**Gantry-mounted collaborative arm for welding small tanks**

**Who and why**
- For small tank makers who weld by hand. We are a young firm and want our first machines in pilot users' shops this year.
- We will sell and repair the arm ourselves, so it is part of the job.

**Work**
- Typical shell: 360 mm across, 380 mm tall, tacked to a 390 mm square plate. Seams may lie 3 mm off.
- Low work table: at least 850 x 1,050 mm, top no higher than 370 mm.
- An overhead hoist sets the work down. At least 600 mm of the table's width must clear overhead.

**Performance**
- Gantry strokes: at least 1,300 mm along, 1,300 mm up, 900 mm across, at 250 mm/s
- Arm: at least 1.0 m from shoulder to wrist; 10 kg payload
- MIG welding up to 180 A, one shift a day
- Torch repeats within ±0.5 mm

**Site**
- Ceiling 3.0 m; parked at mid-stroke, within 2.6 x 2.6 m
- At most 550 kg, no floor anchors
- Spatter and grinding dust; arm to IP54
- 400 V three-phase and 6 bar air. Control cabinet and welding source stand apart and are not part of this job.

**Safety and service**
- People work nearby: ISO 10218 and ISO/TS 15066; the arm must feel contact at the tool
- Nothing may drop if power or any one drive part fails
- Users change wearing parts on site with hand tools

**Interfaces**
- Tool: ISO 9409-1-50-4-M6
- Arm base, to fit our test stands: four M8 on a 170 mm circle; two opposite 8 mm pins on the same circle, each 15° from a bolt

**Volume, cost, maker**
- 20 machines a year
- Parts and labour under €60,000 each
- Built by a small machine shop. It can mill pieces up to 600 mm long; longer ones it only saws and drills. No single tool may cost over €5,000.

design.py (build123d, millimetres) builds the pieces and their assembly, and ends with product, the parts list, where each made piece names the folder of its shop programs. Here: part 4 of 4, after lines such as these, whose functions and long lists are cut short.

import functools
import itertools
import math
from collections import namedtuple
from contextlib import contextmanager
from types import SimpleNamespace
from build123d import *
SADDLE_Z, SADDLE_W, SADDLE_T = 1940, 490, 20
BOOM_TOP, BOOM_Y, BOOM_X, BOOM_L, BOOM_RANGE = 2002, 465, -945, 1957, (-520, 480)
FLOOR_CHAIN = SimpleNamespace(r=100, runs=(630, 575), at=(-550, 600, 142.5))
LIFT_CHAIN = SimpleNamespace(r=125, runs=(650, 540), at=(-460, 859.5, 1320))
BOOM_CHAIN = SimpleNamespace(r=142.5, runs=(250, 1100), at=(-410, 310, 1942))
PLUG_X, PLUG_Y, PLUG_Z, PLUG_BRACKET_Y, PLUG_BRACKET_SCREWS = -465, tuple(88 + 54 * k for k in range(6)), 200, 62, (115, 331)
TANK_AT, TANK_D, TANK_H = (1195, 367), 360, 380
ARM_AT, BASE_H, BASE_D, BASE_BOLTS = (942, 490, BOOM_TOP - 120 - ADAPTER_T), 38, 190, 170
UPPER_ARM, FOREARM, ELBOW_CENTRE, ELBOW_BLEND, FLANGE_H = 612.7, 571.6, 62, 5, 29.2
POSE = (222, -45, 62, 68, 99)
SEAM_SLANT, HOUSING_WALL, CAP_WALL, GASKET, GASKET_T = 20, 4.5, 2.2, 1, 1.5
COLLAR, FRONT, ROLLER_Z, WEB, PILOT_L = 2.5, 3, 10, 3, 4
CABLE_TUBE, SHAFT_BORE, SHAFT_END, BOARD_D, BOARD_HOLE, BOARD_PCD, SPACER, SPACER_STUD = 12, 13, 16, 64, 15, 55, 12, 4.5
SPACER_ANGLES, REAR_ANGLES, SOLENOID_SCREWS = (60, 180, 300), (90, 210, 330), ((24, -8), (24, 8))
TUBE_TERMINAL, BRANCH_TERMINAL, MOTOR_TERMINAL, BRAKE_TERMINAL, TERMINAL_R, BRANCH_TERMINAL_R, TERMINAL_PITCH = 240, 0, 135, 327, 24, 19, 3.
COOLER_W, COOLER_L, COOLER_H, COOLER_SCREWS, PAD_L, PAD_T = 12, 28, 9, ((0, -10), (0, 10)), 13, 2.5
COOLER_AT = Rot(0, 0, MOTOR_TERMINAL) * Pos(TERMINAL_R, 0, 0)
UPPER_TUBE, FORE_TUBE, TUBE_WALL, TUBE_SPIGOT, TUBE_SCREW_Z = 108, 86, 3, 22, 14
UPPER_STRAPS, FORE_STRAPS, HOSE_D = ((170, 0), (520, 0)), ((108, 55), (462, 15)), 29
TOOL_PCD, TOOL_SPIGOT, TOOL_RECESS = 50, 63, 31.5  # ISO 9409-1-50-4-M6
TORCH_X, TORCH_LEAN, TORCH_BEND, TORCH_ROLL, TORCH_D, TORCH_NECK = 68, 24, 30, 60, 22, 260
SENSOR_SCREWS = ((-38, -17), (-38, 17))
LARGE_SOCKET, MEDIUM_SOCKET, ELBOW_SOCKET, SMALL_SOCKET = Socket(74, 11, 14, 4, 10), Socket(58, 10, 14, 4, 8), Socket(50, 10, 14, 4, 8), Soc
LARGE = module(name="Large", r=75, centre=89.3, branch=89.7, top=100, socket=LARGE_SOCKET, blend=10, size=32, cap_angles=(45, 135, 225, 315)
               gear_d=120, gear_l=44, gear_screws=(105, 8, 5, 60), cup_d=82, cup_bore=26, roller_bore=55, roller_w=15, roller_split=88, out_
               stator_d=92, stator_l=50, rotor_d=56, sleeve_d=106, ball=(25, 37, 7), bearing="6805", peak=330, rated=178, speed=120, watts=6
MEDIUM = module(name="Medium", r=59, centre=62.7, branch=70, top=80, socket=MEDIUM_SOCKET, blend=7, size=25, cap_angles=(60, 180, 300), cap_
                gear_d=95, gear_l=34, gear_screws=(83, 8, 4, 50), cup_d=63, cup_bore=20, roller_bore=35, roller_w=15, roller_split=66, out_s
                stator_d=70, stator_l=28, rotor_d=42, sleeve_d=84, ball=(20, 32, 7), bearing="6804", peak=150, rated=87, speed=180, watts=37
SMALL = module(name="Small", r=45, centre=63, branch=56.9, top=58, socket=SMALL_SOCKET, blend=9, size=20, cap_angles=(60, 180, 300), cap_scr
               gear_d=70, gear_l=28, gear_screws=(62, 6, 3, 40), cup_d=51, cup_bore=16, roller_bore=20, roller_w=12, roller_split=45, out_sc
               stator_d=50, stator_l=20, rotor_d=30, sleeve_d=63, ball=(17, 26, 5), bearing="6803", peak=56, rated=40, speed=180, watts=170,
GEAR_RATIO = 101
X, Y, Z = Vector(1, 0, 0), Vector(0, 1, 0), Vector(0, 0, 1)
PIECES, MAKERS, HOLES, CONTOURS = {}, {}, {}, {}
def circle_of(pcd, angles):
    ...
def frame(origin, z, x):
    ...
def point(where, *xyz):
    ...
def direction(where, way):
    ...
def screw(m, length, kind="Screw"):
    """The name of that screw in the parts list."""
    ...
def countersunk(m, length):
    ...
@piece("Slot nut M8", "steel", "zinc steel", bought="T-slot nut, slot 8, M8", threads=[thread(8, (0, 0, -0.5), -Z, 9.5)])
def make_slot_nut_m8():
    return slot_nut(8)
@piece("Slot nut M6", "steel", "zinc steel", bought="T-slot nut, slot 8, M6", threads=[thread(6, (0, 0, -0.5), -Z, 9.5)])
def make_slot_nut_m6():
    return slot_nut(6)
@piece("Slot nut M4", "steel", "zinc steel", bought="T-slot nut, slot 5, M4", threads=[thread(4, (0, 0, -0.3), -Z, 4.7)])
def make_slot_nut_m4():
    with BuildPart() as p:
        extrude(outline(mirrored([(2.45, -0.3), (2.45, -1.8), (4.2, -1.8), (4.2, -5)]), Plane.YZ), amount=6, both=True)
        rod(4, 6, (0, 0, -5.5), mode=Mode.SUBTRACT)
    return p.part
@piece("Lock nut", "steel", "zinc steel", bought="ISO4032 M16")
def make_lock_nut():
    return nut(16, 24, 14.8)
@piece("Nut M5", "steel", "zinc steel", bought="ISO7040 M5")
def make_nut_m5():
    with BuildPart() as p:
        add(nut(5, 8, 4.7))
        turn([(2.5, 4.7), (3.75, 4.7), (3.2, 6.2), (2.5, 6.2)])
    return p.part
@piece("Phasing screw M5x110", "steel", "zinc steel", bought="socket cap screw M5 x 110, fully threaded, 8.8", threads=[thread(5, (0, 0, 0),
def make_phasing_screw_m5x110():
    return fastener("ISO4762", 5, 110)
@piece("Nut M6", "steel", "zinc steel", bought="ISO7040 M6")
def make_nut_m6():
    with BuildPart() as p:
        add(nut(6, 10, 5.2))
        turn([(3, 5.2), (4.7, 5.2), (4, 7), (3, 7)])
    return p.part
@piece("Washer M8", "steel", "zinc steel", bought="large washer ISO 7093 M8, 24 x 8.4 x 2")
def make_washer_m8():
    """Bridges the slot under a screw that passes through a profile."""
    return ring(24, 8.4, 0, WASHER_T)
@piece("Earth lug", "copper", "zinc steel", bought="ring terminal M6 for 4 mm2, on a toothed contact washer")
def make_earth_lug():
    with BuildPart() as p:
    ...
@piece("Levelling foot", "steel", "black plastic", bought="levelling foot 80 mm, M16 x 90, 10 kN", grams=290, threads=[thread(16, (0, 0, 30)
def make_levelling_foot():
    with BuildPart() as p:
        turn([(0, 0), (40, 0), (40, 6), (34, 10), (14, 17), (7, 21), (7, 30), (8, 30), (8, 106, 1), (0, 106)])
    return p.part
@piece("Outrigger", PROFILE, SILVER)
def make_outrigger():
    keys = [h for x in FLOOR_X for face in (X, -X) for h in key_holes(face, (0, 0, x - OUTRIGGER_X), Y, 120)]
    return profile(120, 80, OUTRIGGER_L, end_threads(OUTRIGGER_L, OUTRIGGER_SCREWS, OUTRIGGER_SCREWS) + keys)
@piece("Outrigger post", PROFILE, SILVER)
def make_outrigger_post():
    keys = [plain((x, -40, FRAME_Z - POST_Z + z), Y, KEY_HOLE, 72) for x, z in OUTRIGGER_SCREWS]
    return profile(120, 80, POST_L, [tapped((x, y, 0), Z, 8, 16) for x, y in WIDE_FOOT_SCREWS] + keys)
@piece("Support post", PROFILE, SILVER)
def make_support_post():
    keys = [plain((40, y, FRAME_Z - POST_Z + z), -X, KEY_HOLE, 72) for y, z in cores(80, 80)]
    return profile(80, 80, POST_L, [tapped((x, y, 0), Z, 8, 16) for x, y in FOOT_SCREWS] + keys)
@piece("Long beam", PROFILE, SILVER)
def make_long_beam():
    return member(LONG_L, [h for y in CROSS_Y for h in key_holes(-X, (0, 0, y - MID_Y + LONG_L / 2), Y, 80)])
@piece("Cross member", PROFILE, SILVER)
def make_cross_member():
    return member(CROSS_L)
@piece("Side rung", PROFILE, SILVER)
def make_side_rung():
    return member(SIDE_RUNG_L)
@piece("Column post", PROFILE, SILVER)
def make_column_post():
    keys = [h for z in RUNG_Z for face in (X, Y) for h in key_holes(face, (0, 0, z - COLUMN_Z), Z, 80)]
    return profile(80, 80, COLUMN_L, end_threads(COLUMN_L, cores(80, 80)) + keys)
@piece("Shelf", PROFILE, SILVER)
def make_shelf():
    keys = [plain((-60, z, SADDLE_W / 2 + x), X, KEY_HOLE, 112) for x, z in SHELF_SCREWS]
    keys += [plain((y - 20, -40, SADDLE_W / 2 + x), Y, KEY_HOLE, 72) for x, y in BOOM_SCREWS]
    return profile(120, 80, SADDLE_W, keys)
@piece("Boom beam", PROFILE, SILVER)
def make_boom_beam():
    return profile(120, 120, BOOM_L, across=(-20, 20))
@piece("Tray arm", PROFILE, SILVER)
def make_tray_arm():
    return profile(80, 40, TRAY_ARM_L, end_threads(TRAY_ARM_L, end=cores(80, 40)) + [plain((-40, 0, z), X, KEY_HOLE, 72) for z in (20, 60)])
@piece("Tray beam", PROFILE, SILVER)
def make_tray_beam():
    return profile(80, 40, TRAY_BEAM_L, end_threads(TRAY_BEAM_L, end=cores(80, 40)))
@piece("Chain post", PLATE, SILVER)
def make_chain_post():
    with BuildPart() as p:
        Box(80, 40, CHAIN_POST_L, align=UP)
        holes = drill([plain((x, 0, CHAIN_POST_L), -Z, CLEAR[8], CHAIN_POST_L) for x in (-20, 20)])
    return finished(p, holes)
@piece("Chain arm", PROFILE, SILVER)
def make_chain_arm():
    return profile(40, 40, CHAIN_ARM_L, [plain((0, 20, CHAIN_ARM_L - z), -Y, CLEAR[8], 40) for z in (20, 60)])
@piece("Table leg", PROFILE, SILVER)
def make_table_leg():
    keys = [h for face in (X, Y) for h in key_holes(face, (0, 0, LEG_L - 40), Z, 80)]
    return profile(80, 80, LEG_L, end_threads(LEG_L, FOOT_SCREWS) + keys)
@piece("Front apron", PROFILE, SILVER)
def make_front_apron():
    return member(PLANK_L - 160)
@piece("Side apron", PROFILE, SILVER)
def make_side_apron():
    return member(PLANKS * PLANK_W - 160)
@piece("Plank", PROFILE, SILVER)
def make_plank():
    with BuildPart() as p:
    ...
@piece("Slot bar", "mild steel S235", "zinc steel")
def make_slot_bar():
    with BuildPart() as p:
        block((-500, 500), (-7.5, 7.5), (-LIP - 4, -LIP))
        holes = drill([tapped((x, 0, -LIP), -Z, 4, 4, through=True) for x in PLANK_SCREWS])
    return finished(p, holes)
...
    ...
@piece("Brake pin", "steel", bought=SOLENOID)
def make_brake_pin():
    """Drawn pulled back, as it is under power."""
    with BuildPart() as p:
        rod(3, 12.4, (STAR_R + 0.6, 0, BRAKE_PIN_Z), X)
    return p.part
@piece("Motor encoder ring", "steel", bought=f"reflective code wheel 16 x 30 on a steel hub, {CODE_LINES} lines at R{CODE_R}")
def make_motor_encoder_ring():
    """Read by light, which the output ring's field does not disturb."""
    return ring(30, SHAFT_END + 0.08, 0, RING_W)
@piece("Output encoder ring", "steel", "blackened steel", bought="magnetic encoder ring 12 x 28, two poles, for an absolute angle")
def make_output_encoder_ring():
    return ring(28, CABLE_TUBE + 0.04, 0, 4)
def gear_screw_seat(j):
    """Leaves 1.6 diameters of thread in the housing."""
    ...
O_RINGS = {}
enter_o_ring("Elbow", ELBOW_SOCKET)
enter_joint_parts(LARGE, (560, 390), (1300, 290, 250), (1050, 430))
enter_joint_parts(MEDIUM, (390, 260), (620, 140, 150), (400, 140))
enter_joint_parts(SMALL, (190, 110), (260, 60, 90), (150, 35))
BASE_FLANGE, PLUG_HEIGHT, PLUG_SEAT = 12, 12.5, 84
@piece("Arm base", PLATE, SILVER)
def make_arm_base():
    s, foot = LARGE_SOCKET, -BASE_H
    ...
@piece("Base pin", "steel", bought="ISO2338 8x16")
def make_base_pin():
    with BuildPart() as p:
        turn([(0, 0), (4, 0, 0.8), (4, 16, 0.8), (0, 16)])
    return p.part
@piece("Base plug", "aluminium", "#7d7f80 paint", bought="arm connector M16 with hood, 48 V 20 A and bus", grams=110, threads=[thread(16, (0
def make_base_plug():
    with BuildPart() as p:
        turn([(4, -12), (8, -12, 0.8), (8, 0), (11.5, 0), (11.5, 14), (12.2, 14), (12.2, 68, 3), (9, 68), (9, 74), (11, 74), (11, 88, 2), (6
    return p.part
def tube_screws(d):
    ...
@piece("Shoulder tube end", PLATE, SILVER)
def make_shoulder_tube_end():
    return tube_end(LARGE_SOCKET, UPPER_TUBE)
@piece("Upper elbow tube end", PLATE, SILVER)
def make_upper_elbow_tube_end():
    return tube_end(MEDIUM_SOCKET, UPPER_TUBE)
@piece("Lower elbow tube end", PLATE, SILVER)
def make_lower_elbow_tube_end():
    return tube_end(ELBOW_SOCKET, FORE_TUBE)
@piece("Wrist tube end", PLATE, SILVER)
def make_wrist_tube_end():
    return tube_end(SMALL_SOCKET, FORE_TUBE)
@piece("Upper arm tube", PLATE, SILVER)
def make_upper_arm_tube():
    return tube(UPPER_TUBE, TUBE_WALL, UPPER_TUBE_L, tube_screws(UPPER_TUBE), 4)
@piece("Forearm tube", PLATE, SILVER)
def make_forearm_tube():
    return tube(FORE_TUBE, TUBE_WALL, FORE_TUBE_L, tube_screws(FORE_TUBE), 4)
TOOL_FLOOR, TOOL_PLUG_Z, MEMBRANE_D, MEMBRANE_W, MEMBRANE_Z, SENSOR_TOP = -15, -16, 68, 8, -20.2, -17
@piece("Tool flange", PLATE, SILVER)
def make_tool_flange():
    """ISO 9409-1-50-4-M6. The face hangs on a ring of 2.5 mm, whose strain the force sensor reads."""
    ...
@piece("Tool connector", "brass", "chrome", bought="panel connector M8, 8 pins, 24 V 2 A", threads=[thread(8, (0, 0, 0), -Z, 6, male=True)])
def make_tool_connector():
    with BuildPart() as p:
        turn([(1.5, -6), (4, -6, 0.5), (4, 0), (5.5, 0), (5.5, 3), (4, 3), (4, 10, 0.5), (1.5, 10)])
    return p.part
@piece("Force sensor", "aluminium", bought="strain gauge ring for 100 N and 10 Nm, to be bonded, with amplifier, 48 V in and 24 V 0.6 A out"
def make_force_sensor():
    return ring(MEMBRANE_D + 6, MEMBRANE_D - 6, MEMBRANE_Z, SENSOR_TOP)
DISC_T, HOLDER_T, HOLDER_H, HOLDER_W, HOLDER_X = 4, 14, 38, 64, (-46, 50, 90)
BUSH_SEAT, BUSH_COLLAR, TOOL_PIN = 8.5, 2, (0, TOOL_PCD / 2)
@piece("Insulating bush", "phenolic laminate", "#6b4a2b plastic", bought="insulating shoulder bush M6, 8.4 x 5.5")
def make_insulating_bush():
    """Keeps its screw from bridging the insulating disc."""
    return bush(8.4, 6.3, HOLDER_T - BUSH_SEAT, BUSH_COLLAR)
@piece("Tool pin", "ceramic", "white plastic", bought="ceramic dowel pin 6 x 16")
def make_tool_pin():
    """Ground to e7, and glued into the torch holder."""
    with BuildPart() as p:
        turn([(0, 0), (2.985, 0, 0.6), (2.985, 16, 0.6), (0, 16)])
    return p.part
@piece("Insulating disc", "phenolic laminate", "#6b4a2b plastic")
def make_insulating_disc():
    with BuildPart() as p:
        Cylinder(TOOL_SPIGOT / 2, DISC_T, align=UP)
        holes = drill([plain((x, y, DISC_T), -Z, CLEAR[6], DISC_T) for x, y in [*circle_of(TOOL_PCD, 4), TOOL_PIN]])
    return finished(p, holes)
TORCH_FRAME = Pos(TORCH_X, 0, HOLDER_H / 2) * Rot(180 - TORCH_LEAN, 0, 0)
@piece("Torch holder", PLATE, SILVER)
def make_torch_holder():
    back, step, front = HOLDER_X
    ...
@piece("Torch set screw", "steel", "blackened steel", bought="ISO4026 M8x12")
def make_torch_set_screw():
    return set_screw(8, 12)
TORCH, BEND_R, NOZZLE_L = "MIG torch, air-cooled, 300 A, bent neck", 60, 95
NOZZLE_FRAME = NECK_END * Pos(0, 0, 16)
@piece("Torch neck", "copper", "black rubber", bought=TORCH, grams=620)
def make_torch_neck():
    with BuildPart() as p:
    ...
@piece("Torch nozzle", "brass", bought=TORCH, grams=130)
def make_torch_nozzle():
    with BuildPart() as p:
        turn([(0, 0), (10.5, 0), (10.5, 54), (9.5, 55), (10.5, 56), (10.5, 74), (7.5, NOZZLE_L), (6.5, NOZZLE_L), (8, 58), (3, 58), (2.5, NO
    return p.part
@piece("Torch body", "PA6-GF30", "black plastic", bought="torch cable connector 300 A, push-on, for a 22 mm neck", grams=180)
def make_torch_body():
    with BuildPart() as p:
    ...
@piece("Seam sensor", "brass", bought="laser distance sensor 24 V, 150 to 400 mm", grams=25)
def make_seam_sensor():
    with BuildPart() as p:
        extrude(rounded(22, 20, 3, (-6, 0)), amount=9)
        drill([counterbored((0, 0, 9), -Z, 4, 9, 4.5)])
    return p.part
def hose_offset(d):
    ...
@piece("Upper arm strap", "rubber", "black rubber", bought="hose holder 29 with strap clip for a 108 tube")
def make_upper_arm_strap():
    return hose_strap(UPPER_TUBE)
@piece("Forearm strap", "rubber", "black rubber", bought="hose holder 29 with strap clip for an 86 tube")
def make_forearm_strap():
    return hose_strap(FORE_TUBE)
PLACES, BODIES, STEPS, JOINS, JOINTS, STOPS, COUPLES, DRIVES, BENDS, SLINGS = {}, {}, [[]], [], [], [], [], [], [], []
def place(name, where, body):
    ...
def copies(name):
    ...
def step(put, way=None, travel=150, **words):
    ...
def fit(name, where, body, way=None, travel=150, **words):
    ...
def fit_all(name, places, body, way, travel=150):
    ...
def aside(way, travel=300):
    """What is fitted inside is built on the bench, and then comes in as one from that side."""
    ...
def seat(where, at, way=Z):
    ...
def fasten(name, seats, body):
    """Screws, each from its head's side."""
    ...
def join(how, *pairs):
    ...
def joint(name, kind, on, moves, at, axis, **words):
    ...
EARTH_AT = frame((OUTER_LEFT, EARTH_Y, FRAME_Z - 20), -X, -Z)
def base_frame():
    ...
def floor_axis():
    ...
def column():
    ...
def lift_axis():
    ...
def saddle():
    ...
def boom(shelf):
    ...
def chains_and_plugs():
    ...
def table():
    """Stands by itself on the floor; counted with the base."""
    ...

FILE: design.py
def arm_frames():
    """The housings, the sockets that their outputs are screwed into, and the tubes' sockets."""
    def turned(v, about, angle):
        return v.rotate(Axis((0, 0, 0), about), angle)
    a = turned(X, Z, POSE[0])
    u, v, w = (turned(-Z, a, sum(POSE[1:k])) for k in (2, 3, 4))
    t = turned(a, w, POSE[4])
    foot = Vector(ARM_AT) - Z * BASE_H
    shoulder = foot - Z * LARGE.centre + a * (LARGE.branch + LARGE.centre)
    elbow = shoulder + u * UPPER_ARM - a * MEDIUM.centre
    wrist = elbow - a * ELBOW_CENTRE + v * FOREARM
    second = wrist + a * (SMALL.centre + SMALL.branch)
    third = second + w * (SMALL.centre + SMALL.branch)
    housings = [frame(foot, -Z, a), frame(shoulder - a * LARGE.centre, a, u), frame(elbow, a, -u), frame(wrist + a * SMALL.centre, -a, -v), frame(second + w * SMALL.centre, -w, -a), frame(third + t * SMALL.centre, -t, -w)]
    branches = [h * branch_frame(j.centre, j.branch) for h, j in zip(housings, MODULES)]
    tee_at = frame(elbow, -a, v)
    outputs = [frame(foot, -Z, X), branches[0], tee_at * ELBOW_MOUTH, branches[4], branches[5], frame(housings[5].position, -t, w.cross(t))]
    return SimpleNamespace(housings=housings, branches=branches, outputs=outputs, tee=tee_at, tee_branch=tee_at * branch_frame(ELBOW_CENTRE, MEDIUM.branch), side=a)


MODULES = (LARGE, LARGE, MEDIUM, SMALL, SMALL, SMALL)
AXES = ("base swing", "shoulder", "elbow", "wrist 1", "wrist 2", "wrist 3")
LINKS = ("boom", "shoulder link", "upper arm", "forearm", "wrist 1 link", "wrist 2 link", "tool")
ARM = arm_frames()


def close_cap(j, where, body):
    up = direction(where, Z)
    fit(f"{j.name} gasket", where * Location(seam(j)) * Pos(0, 0, (GASKET - GASKET_T) / 2), body, up, 100)
    fit(f"{j.name} cap", where, body, up, 100)
    fasten(screw(*j.cap_screw), [where * Pos(x, y, cap_seat(j)) for x, y in circle_of(j.cap_pcd, j.cap_angles)], body)


def arm_joint(k):
    """The first two housings turn about a fixed output; the other four turn their output."""
    j, at, out, axis, name = MODULES[k], ARM.housings[k], ARM.outputs[k], AXES[k], MODULES[k].name
    body, turned = (LINKS[k + 1], LINKS[k]) if k < 2 else (LINKS[k], LINKS[k + 1])
    rotor_body, rear, front, rear_at = f"{axis} rotor", direction(at, Z), direction(at, -Z), at * Pos(0, 0, j.rear_z)

    def ball_bearing(z, way):
        return step([place(f"{name} shaft bearing inner", at * Pos(0, 0, z), rotor_body), place(f"{name} shaft bearing outer", at * Pos(0, 0, z), body)], way, 120)

    case = fit(f"{name} housing", at, body)
    first = ball_bearing(j.wall_z + 2, rear)
    windings = fit(f"{name} stator", at, body, rear, 120)
    with aside(rear, 130):
        shaft = fit(f"{name} motor shaft", at, rotor_body)
        magnets = fit(f"{name} rotor", at, rotor_body, rear, 80)
    with aside(rear, 80):
        flange = fit(f"{name} rear flange", at, body)
        second = ball_bearing(j.rear_z - 2 - j.ball[2], front)
        grommet = fit("Lead grommet", rear_at * Pos(*lead_hole(j)[0], 0), body, rear, 10)
    fasten(screw(3, 10), [rear_at * Pos(x, y, 0) for x, y in circle_of(j.rear_pcd, REAR_ANGLES)], body)
    clutch = fit(f"{name} tolerance ring", rear_at * Pos(0, 0, 2), rotor_body, rear, 60)
    star = fit("Star wheel", rear_at * Pos(0, 0, 2), rotor_body, rear, 60)
    spline, cup, wave = step([place(f"{name} circular spline", at, body), place(f"{name} flexspline", out, turned), place(f"{name} wave generator", at, rotor_body)], front, 80)
    step([place(f"{name} roller bearing outer", at, body), place(f"{name} roller bearing inner", out, turned)], front, 40)
    fasten(screw(*j.gear_screws[2:]), [seat(at, (x, y, gear_screw_seat(j)), -Z) for x, y in circle_of(*j.gear_screws[:2])], body)
    seal = fit(f"{name} lip seal", at, body, front, 20)
    with aside(front, 180):
        output = fit(f"{name} output flange", out, turned)
        pipe = fit(f"{name} cable tube", out, turned, rear, 30)
        fit(O_RINGS[j.socket], out, turned, in_place="threaded")
    fasten(screw(*j.out_screws[2:]), [seat(out, (x, y, -WEB), -Z) for x, y in circle_of(*j.out_screws[:2])], turned)
    motor_ring = fit("Motor encoder ring", rear_at * Pos(0, 0, 2 + STAR_T + STAR_GAP), rotor_body, rear, 60)
    step([place("Brake solenoid", rear_at, body), place("Brake pin", rear_at, body)], rear, 60)
    fasten(screw(2.5, 5), [rear_at * Pos(x, y, 1) for x, y in SOLENOID_SCREWS], body)
    if j is LARGE:
        cooler = fit("Cooling block", rear_at * COOLER_AT, body, rear, 60)
        fasten(countersunk(3, 16), [rear_at * COOLER_AT * Pos(x, y, COOLER_H) for x, y in COOLER_SCREWS], body)
        join("glue", (fit("Thermal pad", rear_at * COOLER_AT * Pos(0, 0, COOLER_H), body, rear, 60), cooler))
    posts = [rear_at * Pos(x, y, 0) for x, y in circle_of(BOARD_PCD, SPACER_ANGLES)]
    fit_all("Spacer", posts, body, rear, 60)
    fit("Drive board", rear_at * Pos(0, 0, SPACER), body, rear, 60)
    fasten(screw(3, 6), [where * Pos(0, 0, SPACER + BOARD_T) for where in posts], body)
    output_ring = fit("Output encoder ring", out * Pos(0, 0, j.rear_z + TUBE_END - 4), turned, rear, 60)
    close_cap(j, at, body)
    join("glue", (windings, case), (magnets, shaft), (pipe, output), (output_ring, pipe), (motor_ring, shaft))
    join("press", (first[1], case), (second[1], flange), (first[0], shaft), (second[0], shaft), (wave, shaft), (clutch, shaft), (star, clutch), (seal, case), (grommet, flange))
    joint(axis, "hinge", LINKS[k], LINKS[k + 1], at.position, rear, range=[-160 - POSE[2], 160 - POSE[2]] if k == 2 else [-360, 360])
    joint(rotor_body, "hinge", body, rotor_body, at.position, rear)
    COUPLES.append({"follows": rotor_body, "drive": axis, "ratio": GEAR_RATIO if k < 2 else -GEAR_RATIO, "between": [wave, spline if k < 2 else cup], "unit": True})
    DRIVES.append({"joint": axis, "by": [windings, magnets], "rated": j.rated, "peak": j.peak, "speed": j.speed, "brake": True})

def lock_socket(s, where, body):
    fasten(countersunk(s.m, socket_screw_l(s)), [seat(where, at, -way) for at, way in socket_screws(s)], body)
    fit(BANDS[s], where, body, in_place="threaded")


def strap_places(root, straps, start):
    return [frame(point(root, 0, 0, along - start), direction(root, Z), ARM.side) * Rot(0, 0, angle) for along, angle in straps]


UPPER_STRAP_AT, FORE_STRAP_AT = strap_places(ARM.branches[1], UPPER_STRAPS, LARGE.branch), strap_places(ARM.tee_branch, FORE_STRAPS, MEDIUM.branch)


def arm_tube(name, d, ends, strap, strap_at, body):
    with aside(direction(ends[0][2], Z), 40):
        pipe = fit(name, ends[0][2] * Pos(0, 0, COLLAR), body)
        for at in strap_at:
            join("clamp", (fit(strap, at, body, in_place="wound"), pipe))
        for end, s, where in ends:
            join("glue", (fit(end, where, body, direction(where, -Z), 30), pipe))
            fit(O_RINGS[s], where, body, in_place="threaded")
        fasten(countersunk(4, 10), [seat(where, at + Z * COLLAR, -way) for *_, where in ends for at, way in tube_screws(d)], body)


HOLDER_AT = ARM.outputs[5] * Pos(0, 0, -FLANGE_H - DISC_T - HOLDER_T)
TORCH_AT = HOLDER_AT * TORCH_FRAME


def arm():
    base, tool = ARM.outputs[0], ARM.outputs[5]
    for pin in fit_all("Base pin", [Pos(ARM_AT) * Pos(x, y, -7) for x, y in BASE_PINS], "boom", -Z, 20):
        join("press", (pin, "Arm adapter-1"))
    fit("Arm base", base, "boom", -Z, 20)
    fasten(screw(8, 30), [base * Pos(x, y, BASE_FLANGE - BASE_H) for x, y in circle_of(BASE_BOLTS, 4)], "boom")
    fit("Base plug", seat(base, (0, PLUG_SEAT, PLUG_HEIGHT - BASE_H), Y), "boom", -Y, 30)
    for k in (0, 1):
        with aside(direction(ARM.outputs[k], Z), 40):
            arm_joint(k)
        lock_socket(LARGE_SOCKET, ARM.outputs[k], LINKS[k])
    arm_tube("Upper arm tube", UPPER_TUBE, [("Shoulder tube end", LARGE_SOCKET, ARM.branches[1]), ("Upper elbow tube end", MEDIUM_SOCKET, ARM.branches[2])], "Upper arm strap", UPPER_STRAP_AT, "upper arm")
    lock_socket(LARGE_SOCKET, ARM.branches[1], "upper arm")
    with aside(direction(ARM.branches[2], -Z), 40):
        arm_joint(2)
    lock_socket(MEDIUM_SOCKET, ARM.branches[2], "upper arm")
    with aside(-ARM.side, 40):
        fit("Elbow", ARM.tee, "forearm")
        close_cap(MEDIUM, ARM.tee * Pos(0, 0, ELBOW_SHIFT), "forearm")
    lock_socket(MEDIUM_SOCKET, ARM.outputs[2], "forearm")
    arm_tube("Forearm tube", FORE_TUBE, [("Lower elbow tube end", ELBOW_SOCKET, ARM.tee_branch), ("Wrist tube end", SMALL_SOCKET, ARM.branches[3])], "Forearm strap", FORE_STRAP_AT, "forearm")
    lock_socket(ELBOW_SOCKET, ARM.tee_branch, "forearm")
    for k in (3, 4, 5):
        with aside(direction(ARM.branches[k], -Z), 40):
            arm_joint(k)
        lock_socket(SMALL_SOCKET, ARM.branches[k], LINKS[k])
    with aside(direction(tool, -Z), 30):
        join("glue", (fit("Tool flange", tool, "tool"), fit("Force sensor", tool, "tool", direction(tool, Z), 30)))
        fit("Tool connector", seat(tool, (-SMALL.r, 0, TOOL_PLUG_Z), -X), "tool", direction(tool, -X), 20)
    lock_socket(SMALL_SOCKET, tool, "tool")
    fit("Insulating disc", HOLDER_AT * Pos(0, 0, HOLDER_T), "tool", direction(tool, -Z), 20)
    with aside(direction(tool, -Z), 50):
        holder = fit("Torch holder", HOLDER_AT, "tool")
        join("glue", (fit("Tool pin", HOLDER_AT * Pos(*TOOL_PIN, HOLDER_T - 6), "tool", direction(tool, Z), 20), holder))
        fit_all("Seam sensor", [HOLDER_AT * Pos(x, y, HOLDER_T) for x, y in SENSOR_SCREWS], "tool", direction(tool, Z), 20)
        fasten(screw(4, 12), [HOLDER_AT * Pos(x, y, HOLDER_T + 4.5) for x, y in SENSOR_SCREWS], "tool")
    bushes = [seat(HOLDER_AT, (x, y, BUSH_SEAT), -Z) for x, y in circle_of(TOOL_PCD, 4)]
    fit_all("Insulating bush", bushes, "tool", direction(tool, -Z), 20)
    fasten(screw(6, 18), [at * Pos(0, 0, BUSH_COLLAR) for at in bushes], "tool")
    neck, _ = step([place("Torch neck", TORCH_AT, "tool"), place("Torch nozzle", TORCH_AT * NOZZLE_FRAME, "tool")], direction(TORCH_AT, Z), 80)
    join("press", (fit("Torch body", HOLDER_AT, "tool", direction(TORCH_AT, -Z), 35), neck))
    fit("Torch set screw", seat(HOLDER_AT, (TORCH_X + TORCH_D / 2 + 12, 0, HOLDER_H / 2), X), "tool", direction(tool, X), 20)


def lay_out():
    base_frame()
    floor_axis()
    column()
    lift_axis()
    boom(saddle())
    arm()
    chains_and_plugs()
    table()


def tree():
    """The joints, each after the one that carries it."""
    reached, out = ["base"], []
    for body in reached:
        out += [j for j in JOINTS if j["on"] == body]
        reached += [j["moves"] for j in JOINTS if j["on"] == body]
    return out


# ---------------------------------------------------------------- cables

RISER_Y = 1265
ORANGE, PALE, DARK, RED, EARTH, AIR = "#e8651c rubber", "#b9bbb8 rubber", "black rubber", "#b3261e rubber", "#8fb52a rubber", "#2440b0 plastic"


def cable(d, finish, through):
    return {"d": d, "finish": finish, "through": [[body, [round(v, 2) for v in at], [round(v, 4) for v in way.normalized()]] for body, at, way in through]}


def laid(d, finish, corners):
    """Straight runs between (body, corner) or (body, corner, radius), with bends of 3.2 diameters unless stated."""
    spots = [Vector(c[1]) for c in corners]
    through = [(corners[0][0], spots[0], spots[1] - spots[0])]
    for (body, _, *radius), a, b, c in zip(corners[1:], spots, spots[1:], spots[2:]):
        u, v = (b - a).normalized(), (c - b).normalized()
        half = math.radians(u.get_angle(v)) / 2
        reach = min((radius[0] if radius else 3.2 * d) * math.tan(half), (b - through[-1][1]).length, (c - b).length * (1 if c is spots[-1] else 0.7))
        r = reach / math.tan(half)
        if (b - u * reach - through[-1][1]).dot(u) > 1:
            through.append((body, b - u * reach, u))
        if half > 0.3:
            through.append((body, b + (v - u).normalized() * (r / math.cos(half) - r), u + v))
        if reach > 0.5:
            through.append((body, b + v * reach, v))
    if (spots[-1] - through[-1][1]).length < 1:
        through.pop()
    return cable(d, finish, through + [(corners[-1][0], spots[-1], spots[-1] - spots[-2])])


def hung(d, finish, points):
    """A free curve through (body, point) or (body, point, direction)."""
    spots = [Vector(p[1]) for p in points]
    ways = [Vector(p[2]) if len(p) > 2 else (spots[k + 1] - spots[k]).normalized() + (spots[k] - spots[k - 1]).normalized() for k, p in enumerate(points)]
    return cable(d, finish, zip((p[0] for p in points), spots, ways))


def on(body, *spots):
    return [(body, at) for at in spots]


def from_plug(k, lane):
    """Down from a plug, along the tray, and through the floor chain onto the column."""
    (x, y, z), r, low, side = FLOOR_CHAIN.at, FLOOR_CHAIN.r, 98 + 15 * k, PLUG_X + 10 * (lane > 15) - 20 * (lane > 30)
    return [*on("base", (side, PLUG_Y[k], PLUG_Z + 20), (side, PLUG_Y[k], low), (-430, 1350 - lane, low), (x + lane, 1350 - lane, z - r)),
            ("base", (x + lane, y - r, z - r), r), ("column", (x + lane, y - r, z + r), r), ("column", (x + lane, 1290, z + r))]


def up_column(lane):
    return on("column", (LIFT_CHAIN.at[0] + lane, RISER_Y, 480))


def to_boom(lane, slack=False):
    """Through the lift chain, under the saddle, over the tray arm and through the boom chain."""
    (x, y, z), r = LIFT_CHAIN.at, LIFT_CHAIN.r
    (bx, by, bz), br = BOOM_CHAIN.at, BOOM_CHAIN.r
    loop = on("saddle", (-335 - lane, 520, 1715), (-310 - lane, 480 - lane, 1600), (-205, 430 - lane, 1600)) if slack else on("saddle", (-335 - lane, 500 - lane, 1735), (-215, 480 - lane, 1735))
    return [*on("column", (x + lane, RISER_Y, 1990), (x + lane, y + r, 1990)), ("column", (x + lane, y + r, z - r), r), ("saddle", (x + lane, y - r, z - r), r),
            *on("saddle", (x + lane, y - r, 2085 - lane), (-335 - lane, y - r, 2085 - lane), (-335 - lane, y - r, 1715)), *loop,
            *on("saddle", (-180, 450 - lane, 1815 + 35 * slack), (40 - lane, 450 - lane, 1800 + 35 * slack), (40 - lane, by + lane, bz - br + 25 * slack)),
            *on("saddle", *[(-90, by + lane, bz - br)] * slack),
            ("saddle", (bx - br, by + lane, bz - br), br), ("boom", (bx - br, by + lane, bz + br), br)]


def motor_lead(name, k, body, out):
    """The last two corners: that far in front of a servo's connector, and on its face."""
    where, length = PLACES[name][k], 200 if name == "Braked servo" else 150
    return on(body, point(where, 0, 41, length - 76 - out), point(where, 0, 41, length - 76))


def switch_lead(k, body):
    where = PLACES["Limit switch"][k]
    return on(body, point(where, 50, 4, 9), point(where, 78, 4, 9))


def gantry_cables():
    """Outside the chains they are tied to the profiles; the ties are left out."""
    top, box = BOOM_CHAIN.at[2] + BOOM_CHAIN.r, PLACES["Junction box"][0]
    glands = [on("column", point(box, 85, y, 110), point(box, 46, y, 110)) for y in (-32, 0, 32)]
    lane = SimpleNamespace(lift=-31, boom=-19.5, weld=-6, arm=8, feeder=18.5, air=26, box=32.5)
    by = BOOM_CHAIN.at[1]

    def under_frame(x, z):
        return on("base", (x, 80, 60), (x, 80, z), (x, PLUG_Y[3], z), (x, PLUG_Y[3], PLUG_Z + 20))

    return [
        laid(11, ORANGE, [*on("base", (PLUG_X, PLUG_Y[0], PLUG_Z + 20), (PLUG_X, PLUG_Y[0], 150), (-560, PLUG_Y[0] + 20, 150), (-560, 110, 228), (-520, -40, 241)), *motor_lead("Servo", 0, "base", 50)]),
        laid(11, ORANGE, [*from_plug(1, lane.lift), *up_column(lane.lift), *on("column", (-491, RISER_Y, 2480), (-491, 890, 2642), (-644, 890, 2642)), *motor_lead("Braked servo", 0, "column", 45)]),
        laid(11, ORANGE, [*from_plug(2, lane.boom), *up_column(lane.boom), *to_boom(lane.boom),
                          *on("boom", (745, by + lane.boom, top), (722, 400, 2040), (724, 525, BOOM_TOP + 18), (-958, 525, BOOM_TOP + 18)), *motor_lead("Servo", 1, "boom", 96)]),
        laid(15, PALE, [*from_plug(4, lane.weld), *up_column(lane.weld), *to_boom(lane.weld, True), *on("boom", (785, by + lane.weld, top), (785, BOOM_Y - 60, 2045))]),
        laid(12, PALE, [*from_plug(3, lane.arm), *up_column(lane.arm), *to_boom(lane.arm, True),
                        *on("boom", (790, by + lane.arm, top), (775, 250, 1965), (ARM_AT[0], 250, ARM_AT[2] - PLUG_HEIGHT), (ARM_AT[0], ARM_AT[1] - 150, ARM_AT[2] - PLUG_HEIGHT))]),
        laid(8, PALE, [*from_plug(4, lane.feeder), *up_column(lane.feeder), *to_boom(lane.feeder, True), *on("boom", (815, by + lane.feeder, top + 10), (815, BOOM_Y - 60, 2050))]),
        laid(6, AIR, [*from_plug(3, lane.air), *up_column(lane.air), *to_boom(lane.air)[:10], *on("saddle", (20, 430, 1830), (95, 520, 1760), (70, 630, 1700), (0, 715, 1690), (-65, 700, 1860), (-65, 700, SADDLE_Z + 20))]),
        laid(6, DARK, [*from_plug(3, lane.box), *on("column", (-500, 1290, 380), (-460, 1057, 380), (-250, 1057, 330), (0, 1110, 330), (180, 1110, 340), (180, 1057, 330)), *glands[2]]),
        laid(5, PALE, [*switch_lead(0, "base"), *on("base", (295, 330, 190), (295, 330, 60), (180, 80, 60)), *under_frame(PLUG_X - 11, 172)]),
        laid(5, PALE, [*switch_lead(1, "base"), *on("base", (330, 2060, 212), (330, 1800, 190), (285, 1800, 60), (170, 1700, 60), (170, 86, 54)), *under_frame(PLUG_X - 11, 180)]),
        laid(5, DARK, [switch_lead(2, "column")[0], *on("column", (-284, 733, 420), (-290, 830, 420), (-100, 930, 330), (180, 930, 330), (180, 993, 330)), *glands[0]]),
        laid(5, DARK, [*switch_lead(3, "column"), *on("column", (-284, 749, 2300), (-284, 749, 620), (-284, 900, 600), (-284, 900, 420), (-100, 945, 320), (175, 945, 310), (180, 1025, 310)), *glands[1]]),
        laid(5, DARK, [*switch_lead(4, "boom"), *on("boom", (-691, 654, 2030), (-860, 630, 2030), (-962, 630, 2030), (-962, 668, 2080)), motor_lead("Servo", 1, "boom", 0)[1]]),
        laid(5, DARK, [*switch_lead(5, "boom"), *on("boom", (775, 654, 1970), (-640, 654, 1970), (-690, 654, 2040), (-860, 636, 2038), (-956, 636, 2038), (-956, 668, 2080)), motor_lead("Servo", 1, "boom", 0)[1]]),
        laid(4, EARTH, on("base", (PLUG_X + 10, PLUG_Y[0], PLUG_Z + 20), (PLUG_X + 10, PLUG_Y[0], 50), point(EARTH_AT, 50, 0, 3), point(EARTH_AT, 20, 0, 3))),
    ]


def hose():
    """Welding current, gas and wire, from the feeder to the torch."""
    def held(body, places, d):
        return [(body, point(at, hose_offset(d), 0, z), direction(at, Z)) for at in places for z in (-12, 12)]

    whole = hung(HOSE_D, DARK, [
        ("boom", (1057, 490, 2025), (1, 0, -0.45)), *on("boom", (1121, 490, 1933), (1109, 495, 1841)), *on("shoulder link", (1040, 545, 1760), (920, 600, 1730), (813, 590, 1700)),
        *on("upper arm", (715, 572, 1660), (610, 520, 1590), (550, 430, 1500), (575, 350, 1410), (650, 320, 1385), (715, 310, 1450), (745, 305, 1520), (735, 300, 1600), (690, 340, 1660)),
        *held("upper arm", UPPER_STRAP_AT, UPPER_TUBE), *on("upper arm", (460, 621, 1329)),
        *on("forearm", (358, 658, 1322), (322, 700, 1328), (309, 774, 1334), (320, 855, 1311), (359, 896, 1291), (418, 907, 1279), (495, 872, 1276), (545, 797, 1243)),
        *held("forearm", FORE_STRAP_AT, FORE_TUBE), *on("wrist 1 link", (610, 665, 770), (565, 630, 690), (555, 530, 674)), *on("wrist 2 link", (594, 440, 716), (675, 384, 771), (760, 398, 793)),
        ("tool", (803, 478, 770)), ("tool", point(HOLDER_AT, TORCH_X + 40, 14, HOLDER_H + 20), direction(HOLDER_AT, (0.4, 0.5, -1)))])
    sleeves = [whole | {"d": d, "through": whole["through"][first:last]} for d, first, last in ((33, 0, 8), (41, 8, 15), (34, -8, -1))]  # corrugated sleeves over the free loops, drawn smooth
    return [whole, *sleeves]


CORES = ((3, RED, (1, -2.4), -1.5), (3, DARK, (-2.2, 0), -0.5), (2.4, PALE, (1, 2.4), 1))  # 48 V, 0 V and the bus: where each lies in the cable tube, and its pole


def terminal(j, angle, across, lift=0, r=TERMINAL_R):
    return point(Rot(0, 0, angle), r, across, j.rear_z + SPACER + BOARD_T + lift)


def local(k, *spots):
    """Points and directions in the frame of a joint's housing."""
    at, body = ARM.housings[k], LINKS[k + (k < 2)]
    return [(body, point(at, *spot), direction(at, way)) for spot, way in spots]


def through_tube(k, n):
    """From the board, over the end of the cable tube and out through the output flange."""
    j, across, (x, y) = MODULES[k], CORES[n][3] * TERMINAL_PITCH, CORES[n][2]
    start, lane = terminal(j, TUBE_TERMINAL, across), point(Rot(0, 0, TUBE_TERMINAL), x, y, 0)
    end, inward = lane + Z * (j.rear_z + TUBE_END), Vector(lane.X - start.X, lane.Y - start.Y)
    return local(k, (start, Z), (start + Z * 6.4, Z), (end - inward / 2 + Z * 11, inward), (end, -Z), (lane - Z * WEB, -Z))


def through_branch(k, n, rise=0):
    """From the board, down beside the motor's sleeve and out through the branch."""
    j, across, (x, y) = MODULES[k], CORES[n][3] * TERMINAL_PITCH, CORES[n][2]
    gap = max(j.sleeve_d / 2 + 5, BOARD_D / 2 + 5)
    start = terminal(j, BRANCH_TERMINAL, across, r=BRANCH_TERMINAL_R)
    return local(k, (start, Z), (start + Z * 6, Z), (((start.X + gap) / 2, across, start.Z + 16), X), ((gap, across, start.Z + 2), -Z), ((gap, across, j.centre + rise + 15), -Z), ((j.branch - WEB, y, j.centre + rise + x), X))


def back(points):
    return [(body, at, -way) for body, at, way in reversed(points)]


def arm_cables():
    out = []
    for n, (d, finish, (x, y), _) in enumerate(CORES):
        base = ARM.outputs[0]
        inlet = [("boom", point(base, y, 80, PLUG_HEIGHT - BASE_H + x), direction(base, -Y)), ("boom", point(base, y, 25, PLUG_HEIGHT - BASE_H + x), direction(base, -Y))]
        bend = [("forearm", point(ARM.tee, 14, y, 44 + x), direction(ARM.tee, X + Z)), ("forearm", point(ARM.tee, MEDIUM.branch, y, ELBOW_CENTRE + x), direction(ARM.tee, X))]
        for points in (inlet + back(through_tube(0, n)), through_branch(0, n)[:-1] + back(through_tube(1, n)), through_branch(1, n, 10) + back(through_branch(2, n, 16)), through_tube(2, n) + bend + back(through_branch(3, n, 8)),
                       through_tube(3, n) + back(through_branch(4, n)[:-1]), through_tube(4, n) + back(through_branch(5, n)[:-1])):
            out.append(hung(d, finish, points))
    for k, j in enumerate(MODULES):
        hole, out_way = Vector(*lead_hole(j)[0]), point(Rot(0, 0, MOTOR_TERMINAL), 1, 0, 0)
        rim, side = max(hole.length, BOARD_D / 2 + 3), point(Rot(0, 0, BRAKE_TERMINAL), 1, 0, 0)
        for across in (-1, 0, 1):
            lane, pad = hole + point(Rot(0, 0, 120 * across), 0.95, 0, 0), terminal(j, MOTOR_TERMINAL, across * TERMINAL_PITCH)
            out.append(hung(1.6, "copper", local(k, (lane + Z * (j.stator_z + j.stator_l), Z), (lane + Z * j.rear_z, Z), (terminal(j, MOTOR_TERMINAL, 2 * across, 1, rim), Z),
                                                 (terminal(j, MOTOR_TERMINAL, 3 * across, 11, (rim + TERMINAL_R) / 2), -out_way), (pad + Z * 4, -Z), (pad, -Z))))
        for across, finish in ((-1, RED), (1, DARK)):
            out.append(hung(1.2, finish, local(k, ((31, 3 * across, j.rear_z + 6), X), (terminal(j, BRAKE_TERMINAL + 16, 2 * across, 0, 35), Z + side * 0.1),
                                               (terminal(j, BRAKE_TERMINAL + 4, 2 * across, 10, 30), -side), (terminal(j, BRAKE_TERMINAL, across), -Z))))
    tool = ARM.outputs[5]

    def at_tool(*spots):
        return [("tool", point(tool, *spot), direction(tool, way)) for spot, way in spots]

    for n, (_, finish, _, pole) in enumerate(CORES):
        y = 3 * pole
        out.append(hung(2.4, finish, through_tube(5, n) + at_tool(((9, y, -8.5), X), ((22, y, -10), X - Z * 0.3), ((29.5, y, -13.5), X - Z * 0.2), ((MEMBRANE_D / 2, y, SENSOR_TOP), -Z))))
    out.append(hung(2.4, DARK, at_tool(((1 - MEMBRANE_D / 2, 0, SENSOR_TOP), Z - X), ((6 - SMALL.r, 0, TOOL_PLUG_Z), -X))))
    for x, y in SENSOR_SCREWS:
        side = math.copysign(1, y)
        out.append(hung(2.5, DARK, at_tool(((-SMALL.r - 10, 0, TOOL_PLUG_Z), -X), ((-72, 8 * side, -20), Y * side - Z * 0.5), ((x - 17, y, 4.5 - FLANGE_H - DISC_T), X))))
    return out


def welding():
    tank, tip = Vector(*TANK_AT), point(TORCH_AT * NOZZLE_FRAME, 0, 0, NOZZLE_L)
    gap = Vector(tip.X, tip.Y) - tank
    start = Vector(*ARM_AT[:2]) - gap + gap.normalized() * (TANK_D / 2 + 18) - tank

    def seam_at(angle):
        base = tank + start.rotate(Axis.Z, angle)
        return {"boom": round(base.X - ARM_AT[0], 1), "travel": round(base.Y - ARM_AT[1], 1), "base swing": -angle, "lift": 3}

    stretched = {"shoulder": 12, "elbow": -25, "wrist 1": -20, "wrist 2": 25, "wrist 3": -30}
    return [{"move": {"lift": 200, "boom": -80, **stretched}, "seconds": 0.9}, {"move": seam_at(0) | {"lift": 60} | dict.fromkeys(stretched, 0), "seconds": 0.9}, {"move": seam_at(0), "seconds": 0.3},
            *[{"move": seam_at(angle), "seconds": 0.3, "steady": True} for angle in range(15, 181, 15)], {"move": {"lift": 280}, "seconds": 0.8}]

if __name__ == "__main__":
    lay_out()
    assembly = Compound(children=[
        *copies("Outrigger"),  # Outrigger
        *copies("Slot nut M8"),  # Slot nut M8
        *copies("Long beam"),  # Long beam
        *copies("Slot nut M6"),  # Slot nut M6
        *copies("Infill panel"),  # Infill panel
        *copies("Cross member"),  # Cross member
        *copies("Outrigger post"),  # Outrigger post
        *copies("Cap 120 x 80"),  # Cap 120 x 80
        *copies("Wide foot plate"),  # Wide foot plate
        *copies("Levelling foot"),  # Levelling foot
        *copies("Lock nut"),  # Lock nut
        *copies("Support post"),  # Support post
        *copies("Cap 80 x 80"),  # Cap 80 x 80
        *copies("Foot plate"),  # Foot plate
        *copies("Unit profile"),  # Unit profile
        *copies("Rail"),  # Rail
        *copies("Runner"),  # Runner
        *copies("Stop block"),  # Stop block
        *copies("Buffer"),  # Buffer
        *copies("Slide"),  # Slide
        *copies("Barrel nut"),  # Barrel nut
        *copies("Anchor spacer"),  # Anchor spacer
        *copies("Belt anchor"),  # Belt anchor
        *copies("Head"),  # Head
        *copies("Pulley"),  # Pulley
        *copies("Through shaft"),  # Through shaft
        *copies("Pulley bearing inner"),  # Pulley bearing inner
        *copies("Pulley bearing outer"),  # Pulley bearing outer
        *copies("Circlip"),  # Circlip
        *copies("Key"),  # Key
        *copies("Idler shaft"),  # Idler shaft
        *copies("Belt"),  # Belt
        *copies("Magnetic tape"),  # Magnetic tape
        *copies("Carriage"),  # Carriage
        *copies("Floor strip"),  # Floor strip
        *copies("Deflector"),  # Deflector
        *copies("Strip clamp"),  # Strip clamp
        *copies("Floor coupling tube"),  # Floor coupling tube
        *copies("Coupling hub"),  # Coupling hub
        *copies("Slot nut M4"),  # Slot nut M4
        *copies("Nut M5"),  # Nut M5
        *copies("Phasing screw M5x110"),  # Phasing screw M5x110
        *copies("Drive shaft"),  # Drive shaft
        *copies("Hub set screw"),  # Hub set screw
        *copies("Floor clamp block"),  # Floor clamp block
        *copies("Switch spacer"),  # Switch spacer
        *copies("Limit switch"),  # Limit switch
        *copies("Floor gear output"),  # Floor gear output
        *copies("Floor gear sun"),  # Floor gear sun
        *copies("Floor gear"),  # Floor gear
        *copies("Servo"),  # Servo
        *copies("Servo rotor"),  # Servo rotor
        *copies("Base plate"),  # Base plate
        *copies("Column post"),  # Column post
        *copies("Switch vane"),  # Switch vane
        *copies("Junction box"),  # Junction box
        *copies("Side rung"),  # Side rung
        *copies("Gusset"),  # Gusset
        *copies("Angle bracket"),  # Angle bracket
        *copies("Column chain bracket"),  # Column chain bracket
        *copies("Lift strip"),  # Lift strip
        *copies("Lift coupling tube"),  # Lift coupling tube
        *copies("Clamp block"),  # Clamp block
        *copies("Lift coupling"),  # Lift coupling
        *copies("Lantern"),  # Lantern
        *copies("Lift gear output"),  # Lift gear output
        *copies("Lift gear sun"),  # Lift gear sun
        *copies("Lift gear"),  # Lift gear
        *copies("Braked servo"),  # Braked servo
        *copies("Braked servo rotor"),  # Braked servo rotor
        *copies("Lock rod"),  # Lock rod
        *copies("Rod lock"),  # Rod lock
        *copies("Rod bracket"),  # Rod bracket
        *copies("Saddle plate"),  # Saddle plate
        *copies("Tray arm"),  # Tray arm
        *copies("Tray beam"),  # Tray beam
        *copies("Cap 80 x 40"),  # Cap 80 x 40
        *copies("Shelf"),  # Shelf
        *copies("Saddle chain bracket"),  # Saddle chain bracket
        *copies("Boom unit profile"),  # Boom unit profile
        *copies("Guide shaft"),  # Guide shaft
        *copies("Roller slide"),  # Roller slide
        *copies("Roller stud"),  # Roller stud
        *copies("Roller"),  # Roller
        *copies("Boom head"),  # Boom head
        *copies("Boom belt"),  # Boom belt
        *copies("Boom carriage"),  # Boom carriage
        *copies("Tail stop"),  # Tail stop
        *copies("Shelf cap"),  # Shelf cap
        *copies("Boom gear output"),  # Boom gear output
        *copies("Boom gear sun"),  # Boom gear sun
        *copies("Boom gear"),  # Boom gear
        *copies("Boom beam"),  # Boom beam
        *copies("Boom cap"),  # Boom cap
        *copies("Tie plate"),  # Tie plate
        *copies("Chain post"),  # Chain post
        *copies("Chain arm"),  # Chain arm
        *copies("Washer M8"),  # Washer M8
        *copies("Cap 40 x 40"),  # Cap 40 x 40
        *copies("Feeder case"),  # Feeder case
        *copies("Feeder lid"),  # Feeder lid
        *copies("Arm adapter"),  # Arm adapter
        *copies("Base pin"),  # Base pin
        *copies("Arm base"),  # Arm base
        *copies("Base plug"),  # Base plug
        *copies("Large housing"),  # Large housing
        *copies("Large shaft bearing inner"),  # Large shaft bearing inner
        *copies("Large shaft bearing outer"),  # Large shaft bearing outer
        *copies("Large stator"),  # Large stator
        *copies("Large motor shaft"),  # Large motor shaft
        *copies("Large rotor"),  # Large rotor
        *copies("Large rear flange"),  # Large rear flange
        *copies("Lead grommet"),  # Lead grommet
        *copies("Large tolerance ring"),  # Large tolerance ring
        *copies("Star wheel"),  # Star wheel
        *copies("Large circular spline"),  # Large circular spline
        *copies("Large flexspline"),  # Large flexspline
        *copies("Large wave generator"),  # Large wave generator
        *copies("Large roller bearing outer"),  # Large roller bearing outer
        *copies("Large roller bearing inner"),  # Large roller bearing inner
        *copies("Large lip seal"),  # Large lip seal
        *copies("Large output flange"),  # Large output flange
        *copies("Large cable tube"),  # Large cable tube
        *copies("Large O-ring"),  # Large O-ring
        *copies("Motor encoder ring"),  # Motor encoder ring
        *copies("Brake solenoid"),  # Brake solenoid
        *copies("Brake pin"),  # Brake pin
        *copies("Cooling block"),  # Cooling block
        *copies("Thermal pad"),  # Thermal pad
        *copies("Spacer"),  # Spacer
        *copies("Drive board"),  # Drive board
        *copies("Output encoder ring"),  # Output encoder ring
        *copies("Large gasket"),  # Large gasket
        *copies("Large cap"),  # Large cap
        *copies("Large band"),  # Large band
        *copies("Upper arm tube"),  # Upper arm tube
        *copies("Upper arm strap"),  # Upper arm strap
        *copies("Shoulder tube end"),  # Shoulder tube end
        *copies("Upper elbow tube end"),  # Upper elbow tube end
        *copies("Medium O-ring"),  # Medium O-ring
        *copies("Medium housing"),  # Medium housing
        *copies("Medium shaft bearing inner"),  # Medium shaft bearing inner
        *copies("Medium shaft bearing outer"),  # Medium shaft bearing outer
        *copies("Medium stator"),  # Medium stator
        *copies("Medium motor shaft"),  # Medium motor shaft
        *copies("Medium rotor"),  # Medium rotor
        *copies("Medium rear flange"),  # Medium rear flange
        *copies("Medium tolerance ring"),  # Medium tolerance ring
        *copies("Medium circular spline"),  # Medium circular spline
        *copies("Medium flexspline"),  # Medium flexspline
        *copies("Medium wave generator"),  # Medium wave generator
        *copies("Medium roller bearing outer"),  # Medium roller bearing outer
        *copies("Medium roller bearing inner"),  # Medium roller bearing inner
        *copies("Medium lip seal"),  # Medium lip seal
        *copies("Medium output flange"),  # Medium output flange
        *copies("Medium cable tube"),  # Medium cable tube
        *copies("Medium gasket"),  # Medium gasket
        *copies("Medium cap"),  # Medium cap
        *copies("Medium band"),  # Medium band
        *copies("Elbow"),  # Elbow
        *copies("Forearm tube"),  # Forearm tube
        *copies("Forearm strap"),  # Forearm strap
        *copies("Lower elbow tube end"),  # Lower elbow tube end
        *copies("Elbow O-ring"),  # Elbow O-ring
        *copies("Wrist tube end"),  # Wrist tube end
        *copies("Small O-ring"),  # Small O-ring
        *copies("Elbow band"),  # Elbow band
        *copies("Small housing"),  # Small housing
        *copies("Small shaft bearing inner"),  # Small shaft bearing inner
        *copies("Small shaft bearing outer"),  # Small shaft bearing outer
        *copies("Small stator"),  # Small stator
        *copies("Small motor shaft"),  # Small motor shaft
        *copies("Small rotor"),  # Small rotor
        *copies("Small rear flange"),  # Small rear flange
        *copies("Small tolerance ring"),  # Small tolerance ring
        *copies("Small circular spline"),  # Small circular spline
        *copies("Small flexspline"),  # Small flexspline
        *copies("Small wave generator"),  # Small wave generator
        *copies("Small roller bearing outer"),  # Small roller bearing outer
        *copies("Small roller bearing inner"),  # Small roller bearing inner
        *copies("Small lip seal"),  # Small lip seal
        *copies("Small output flange"),  # Small output flange
        *copies("Small cable tube"),  # Small cable tube
        *copies("Small gasket"),  # Small gasket
        *copies("Small cap"),  # Small cap
        *copies("Small band"),  # Small band
        *copies("Tool flange"),  # Tool flange
        *copies("Force sensor"),  # Force sensor
        *copies("Tool connector"),  # Tool connector
        *copies("Insulating disc"),  # Insulating disc
        *copies("Torch holder"),  # Torch holder
        *copies("Tool pin"),  # Tool pin
        *copies("Seam sensor"),  # Seam sensor
        *copies("Insulating bush"),  # Insulating bush
        *copies("Torch neck"),  # Torch neck
        *copies("Torch nozzle"),  # Torch nozzle
        *copies("Torch body"),  # Torch body
        *copies("Torch set screw"),  # Torch set screw
        *copies("Plug bracket"),  # Plug bracket
        *copies("Grommet"),  # Grommet
        *copies("Plug"),  # Plug
        *copies("Spare socket"),  # Spare socket
        *copies("Earth lug"),  # Earth lug
        *copies("Chain tray"),  # Chain tray
        *copies("Floor chain"),  # Floor chain
        *copies("Nut M6"),  # Nut M6
        *copies("Lift chain"),  # Lift chain
        *copies("Boom chain"),  # Boom chain
        *copies("Table leg"),  # Table leg
        *copies("Front apron"),  # Front apron
        *copies("Side apron"),  # Side apron
        *copies("Slot bar"),  # Slot bar
        *copies("Plank"),  # Plank
        *copies("Plank cap"),  # Plank cap
        *copies("Tank shell"),  # Tank shell
        *copies("Button screw M3x6"),  # Button screw M3x6
        *copies("Button screw M6x14"),  # Button screw M6x14
        *copies("Button screw M6x16"),  # Button screw M6x16
        *copies("Button screw M8x14"),  # Button screw M8x14
        *copies("Button screw M8x20"),  # Button screw M8x20
        *copies("Countersunk screw M3x8"),  # Countersunk screw M3x8
        *copies("Countersunk screw M3x16"),  # Countersunk screw M3x16
        *copies("Countersunk screw M4x10"),  # Countersunk screw M4x10
        *copies("Countersunk screw M5x12"),  # Countersunk screw M5x12
        *copies("Countersunk screw M5x25"),  # Countersunk screw M5x25
        *copies("Countersunk screw M6x30"),  # Countersunk screw M6x30
        *copies("Countersunk screw M8x30"),  # Countersunk screw M8x30
        *copies("Countersunk screw M8x35"),  # Countersunk screw M8x35
        *copies("Countersunk screw M8x40"),  # Countersunk screw M8x40
        *copies("Screw M2.5x5"),  # Screw M2.5x5
        *copies("Screw M3x6"),  # Screw M3x6
        *copies("Screw M3x10"),  # Screw M3x10
        *copies("Screw M3x40"),  # Screw M3x40
        *copies("Screw M4x12"),  # Screw M4x12
        *copies("Screw M4x16"),  # Screw M4x16
        *copies("Screw M4x25"),  # Screw M4x25
        *copies("Screw M4x30"),  # Screw M4x30
        *copies("Screw M4x40"),  # Screw M4x40
        *copies("Screw M4x50"),  # Screw M4x50
        *copies("Screw M4x55"),  # Screw M4x55
        *copies("Screw M5x12"),  # Screw M5x12
        *copies("Screw M5x20"),  # Screw M5x20
        *copies("Screw M5x25"),  # Screw M5x25
        *copies("Screw M5x30"),  # Screw M5x30
        *copies("Screw M5x35"),  # Screw M5x35
        *copies("Screw M5x40"),  # Screw M5x40
        *copies("Screw M5x60"),  # Screw M5x60
        *copies("Screw M5x110"),  # Screw M5x110
        *copies("Screw M6x12"),  # Screw M6x12
        *copies("Screw M6x14"),  # Screw M6x14
        *copies("Screw M6x16"),  # Screw M6x16
        *copies("Screw M6x18"),  # Screw M6x18
        *copies("Screw M6x20"),  # Screw M6x20
        *copies("Screw M6x35"),  # Screw M6x35
        *copies("Screw M6x80"),  # Screw M6x80
        *copies("Screw M8x16"),  # Screw M8x16
        *copies("Screw M8x20"),  # Screw M8x20
        *copies("Screw M8x30"),  # Screw M8x30
        *copies("Screw M8x35"),  # Screw M8x35
        *copies("Screw M8x50"),  # Screw M8x50
        *copies("Screw M8x75"),  # Screw M8x75
    ])

    product = {
        "name": "Gantry welding robot",
        "yearly": 20,
        "pieces": {name: PIECES[name] for name in PLACES},
        "bodies": BODIES,
        # All screws go in with threadlocker; those on the joints' gears, outputs and the carriages' necks are of class 12.9.
        "joins": JOINS,
        "joints": tree(),
        "stops": STOPS,
        "couples": COUPLES,
        # With 10 kg at full reach the lift holds 1330 N, the shoulder 270 Nm and the elbow 125 Nm; the last two are above rated, and for moments only.
        "drives": DRIVES,
        "bends": BENDS,
        "slings": SLINGS,
        # The control cabinet, with the fuse of every rail and the air valve, and the welding source stand apart; their lines end at the five plugs.
        # Plugs 1 to 3: servo drives, 320 V link, 3.5 A rated and 10 A peak each, to the travel, lift and boom servos by the orange
        #   hybrid cables, which also carry each servo's earth and encoder, the lift's brake (24 V 0.4 A) and the boom's two limit switches.
        #   The green and yellow wire earths the frame, at a screw of its own.
        # Plug 4: arm supply 48 V 20 A and RS-485 by the grey cable to the base plug, and on from board to board through the hollow shafts.
        #   Each board drives its motor (11 A rated and 20 A peak in the large joints, by 2 mm2 of enamelled wire) and brake solenoid and reads
        #   both encoder rings. The last feeds the force sensor, which gives 24 V 0.6 A to the tool connector and the two seam sensors.
        #   Also 24 V 4 A for the travel's limit switches and the junction box with the lift's, and 6 bar for the rod lock.
        # Plug 5: welding current 200 A and gas by the thick grey line, 24 V 4 A for the feeder by the thin grey one; the hose runs on to the torch.
        #   The return lead goes from the workpiece straight back to the source; disc, bushes and a ceramic pin keep the current out of the arm.
        # The two-channel emergency stop in the cabinet takes torque off all nine drives, drops brakes and rod lock, and cuts arc and feed.
        "cables": [*gantry_cables(), *hose(), *arm_cables()],
        "order": STEPS[0],
        "tools": [{"on": "Tool flange-1", "at": list(point(ARM.outputs[5], 0, 0, -FLANGE_H)), "payload_kg": 10}],
        "show": welding(),
        "spec": {"grams": 480000, "mates": [["Tool flange-1", f"PCD {TOOL_PCD}"], ["Arm base-1", f"PCD {BASE_BOLTS}"]]},
    }
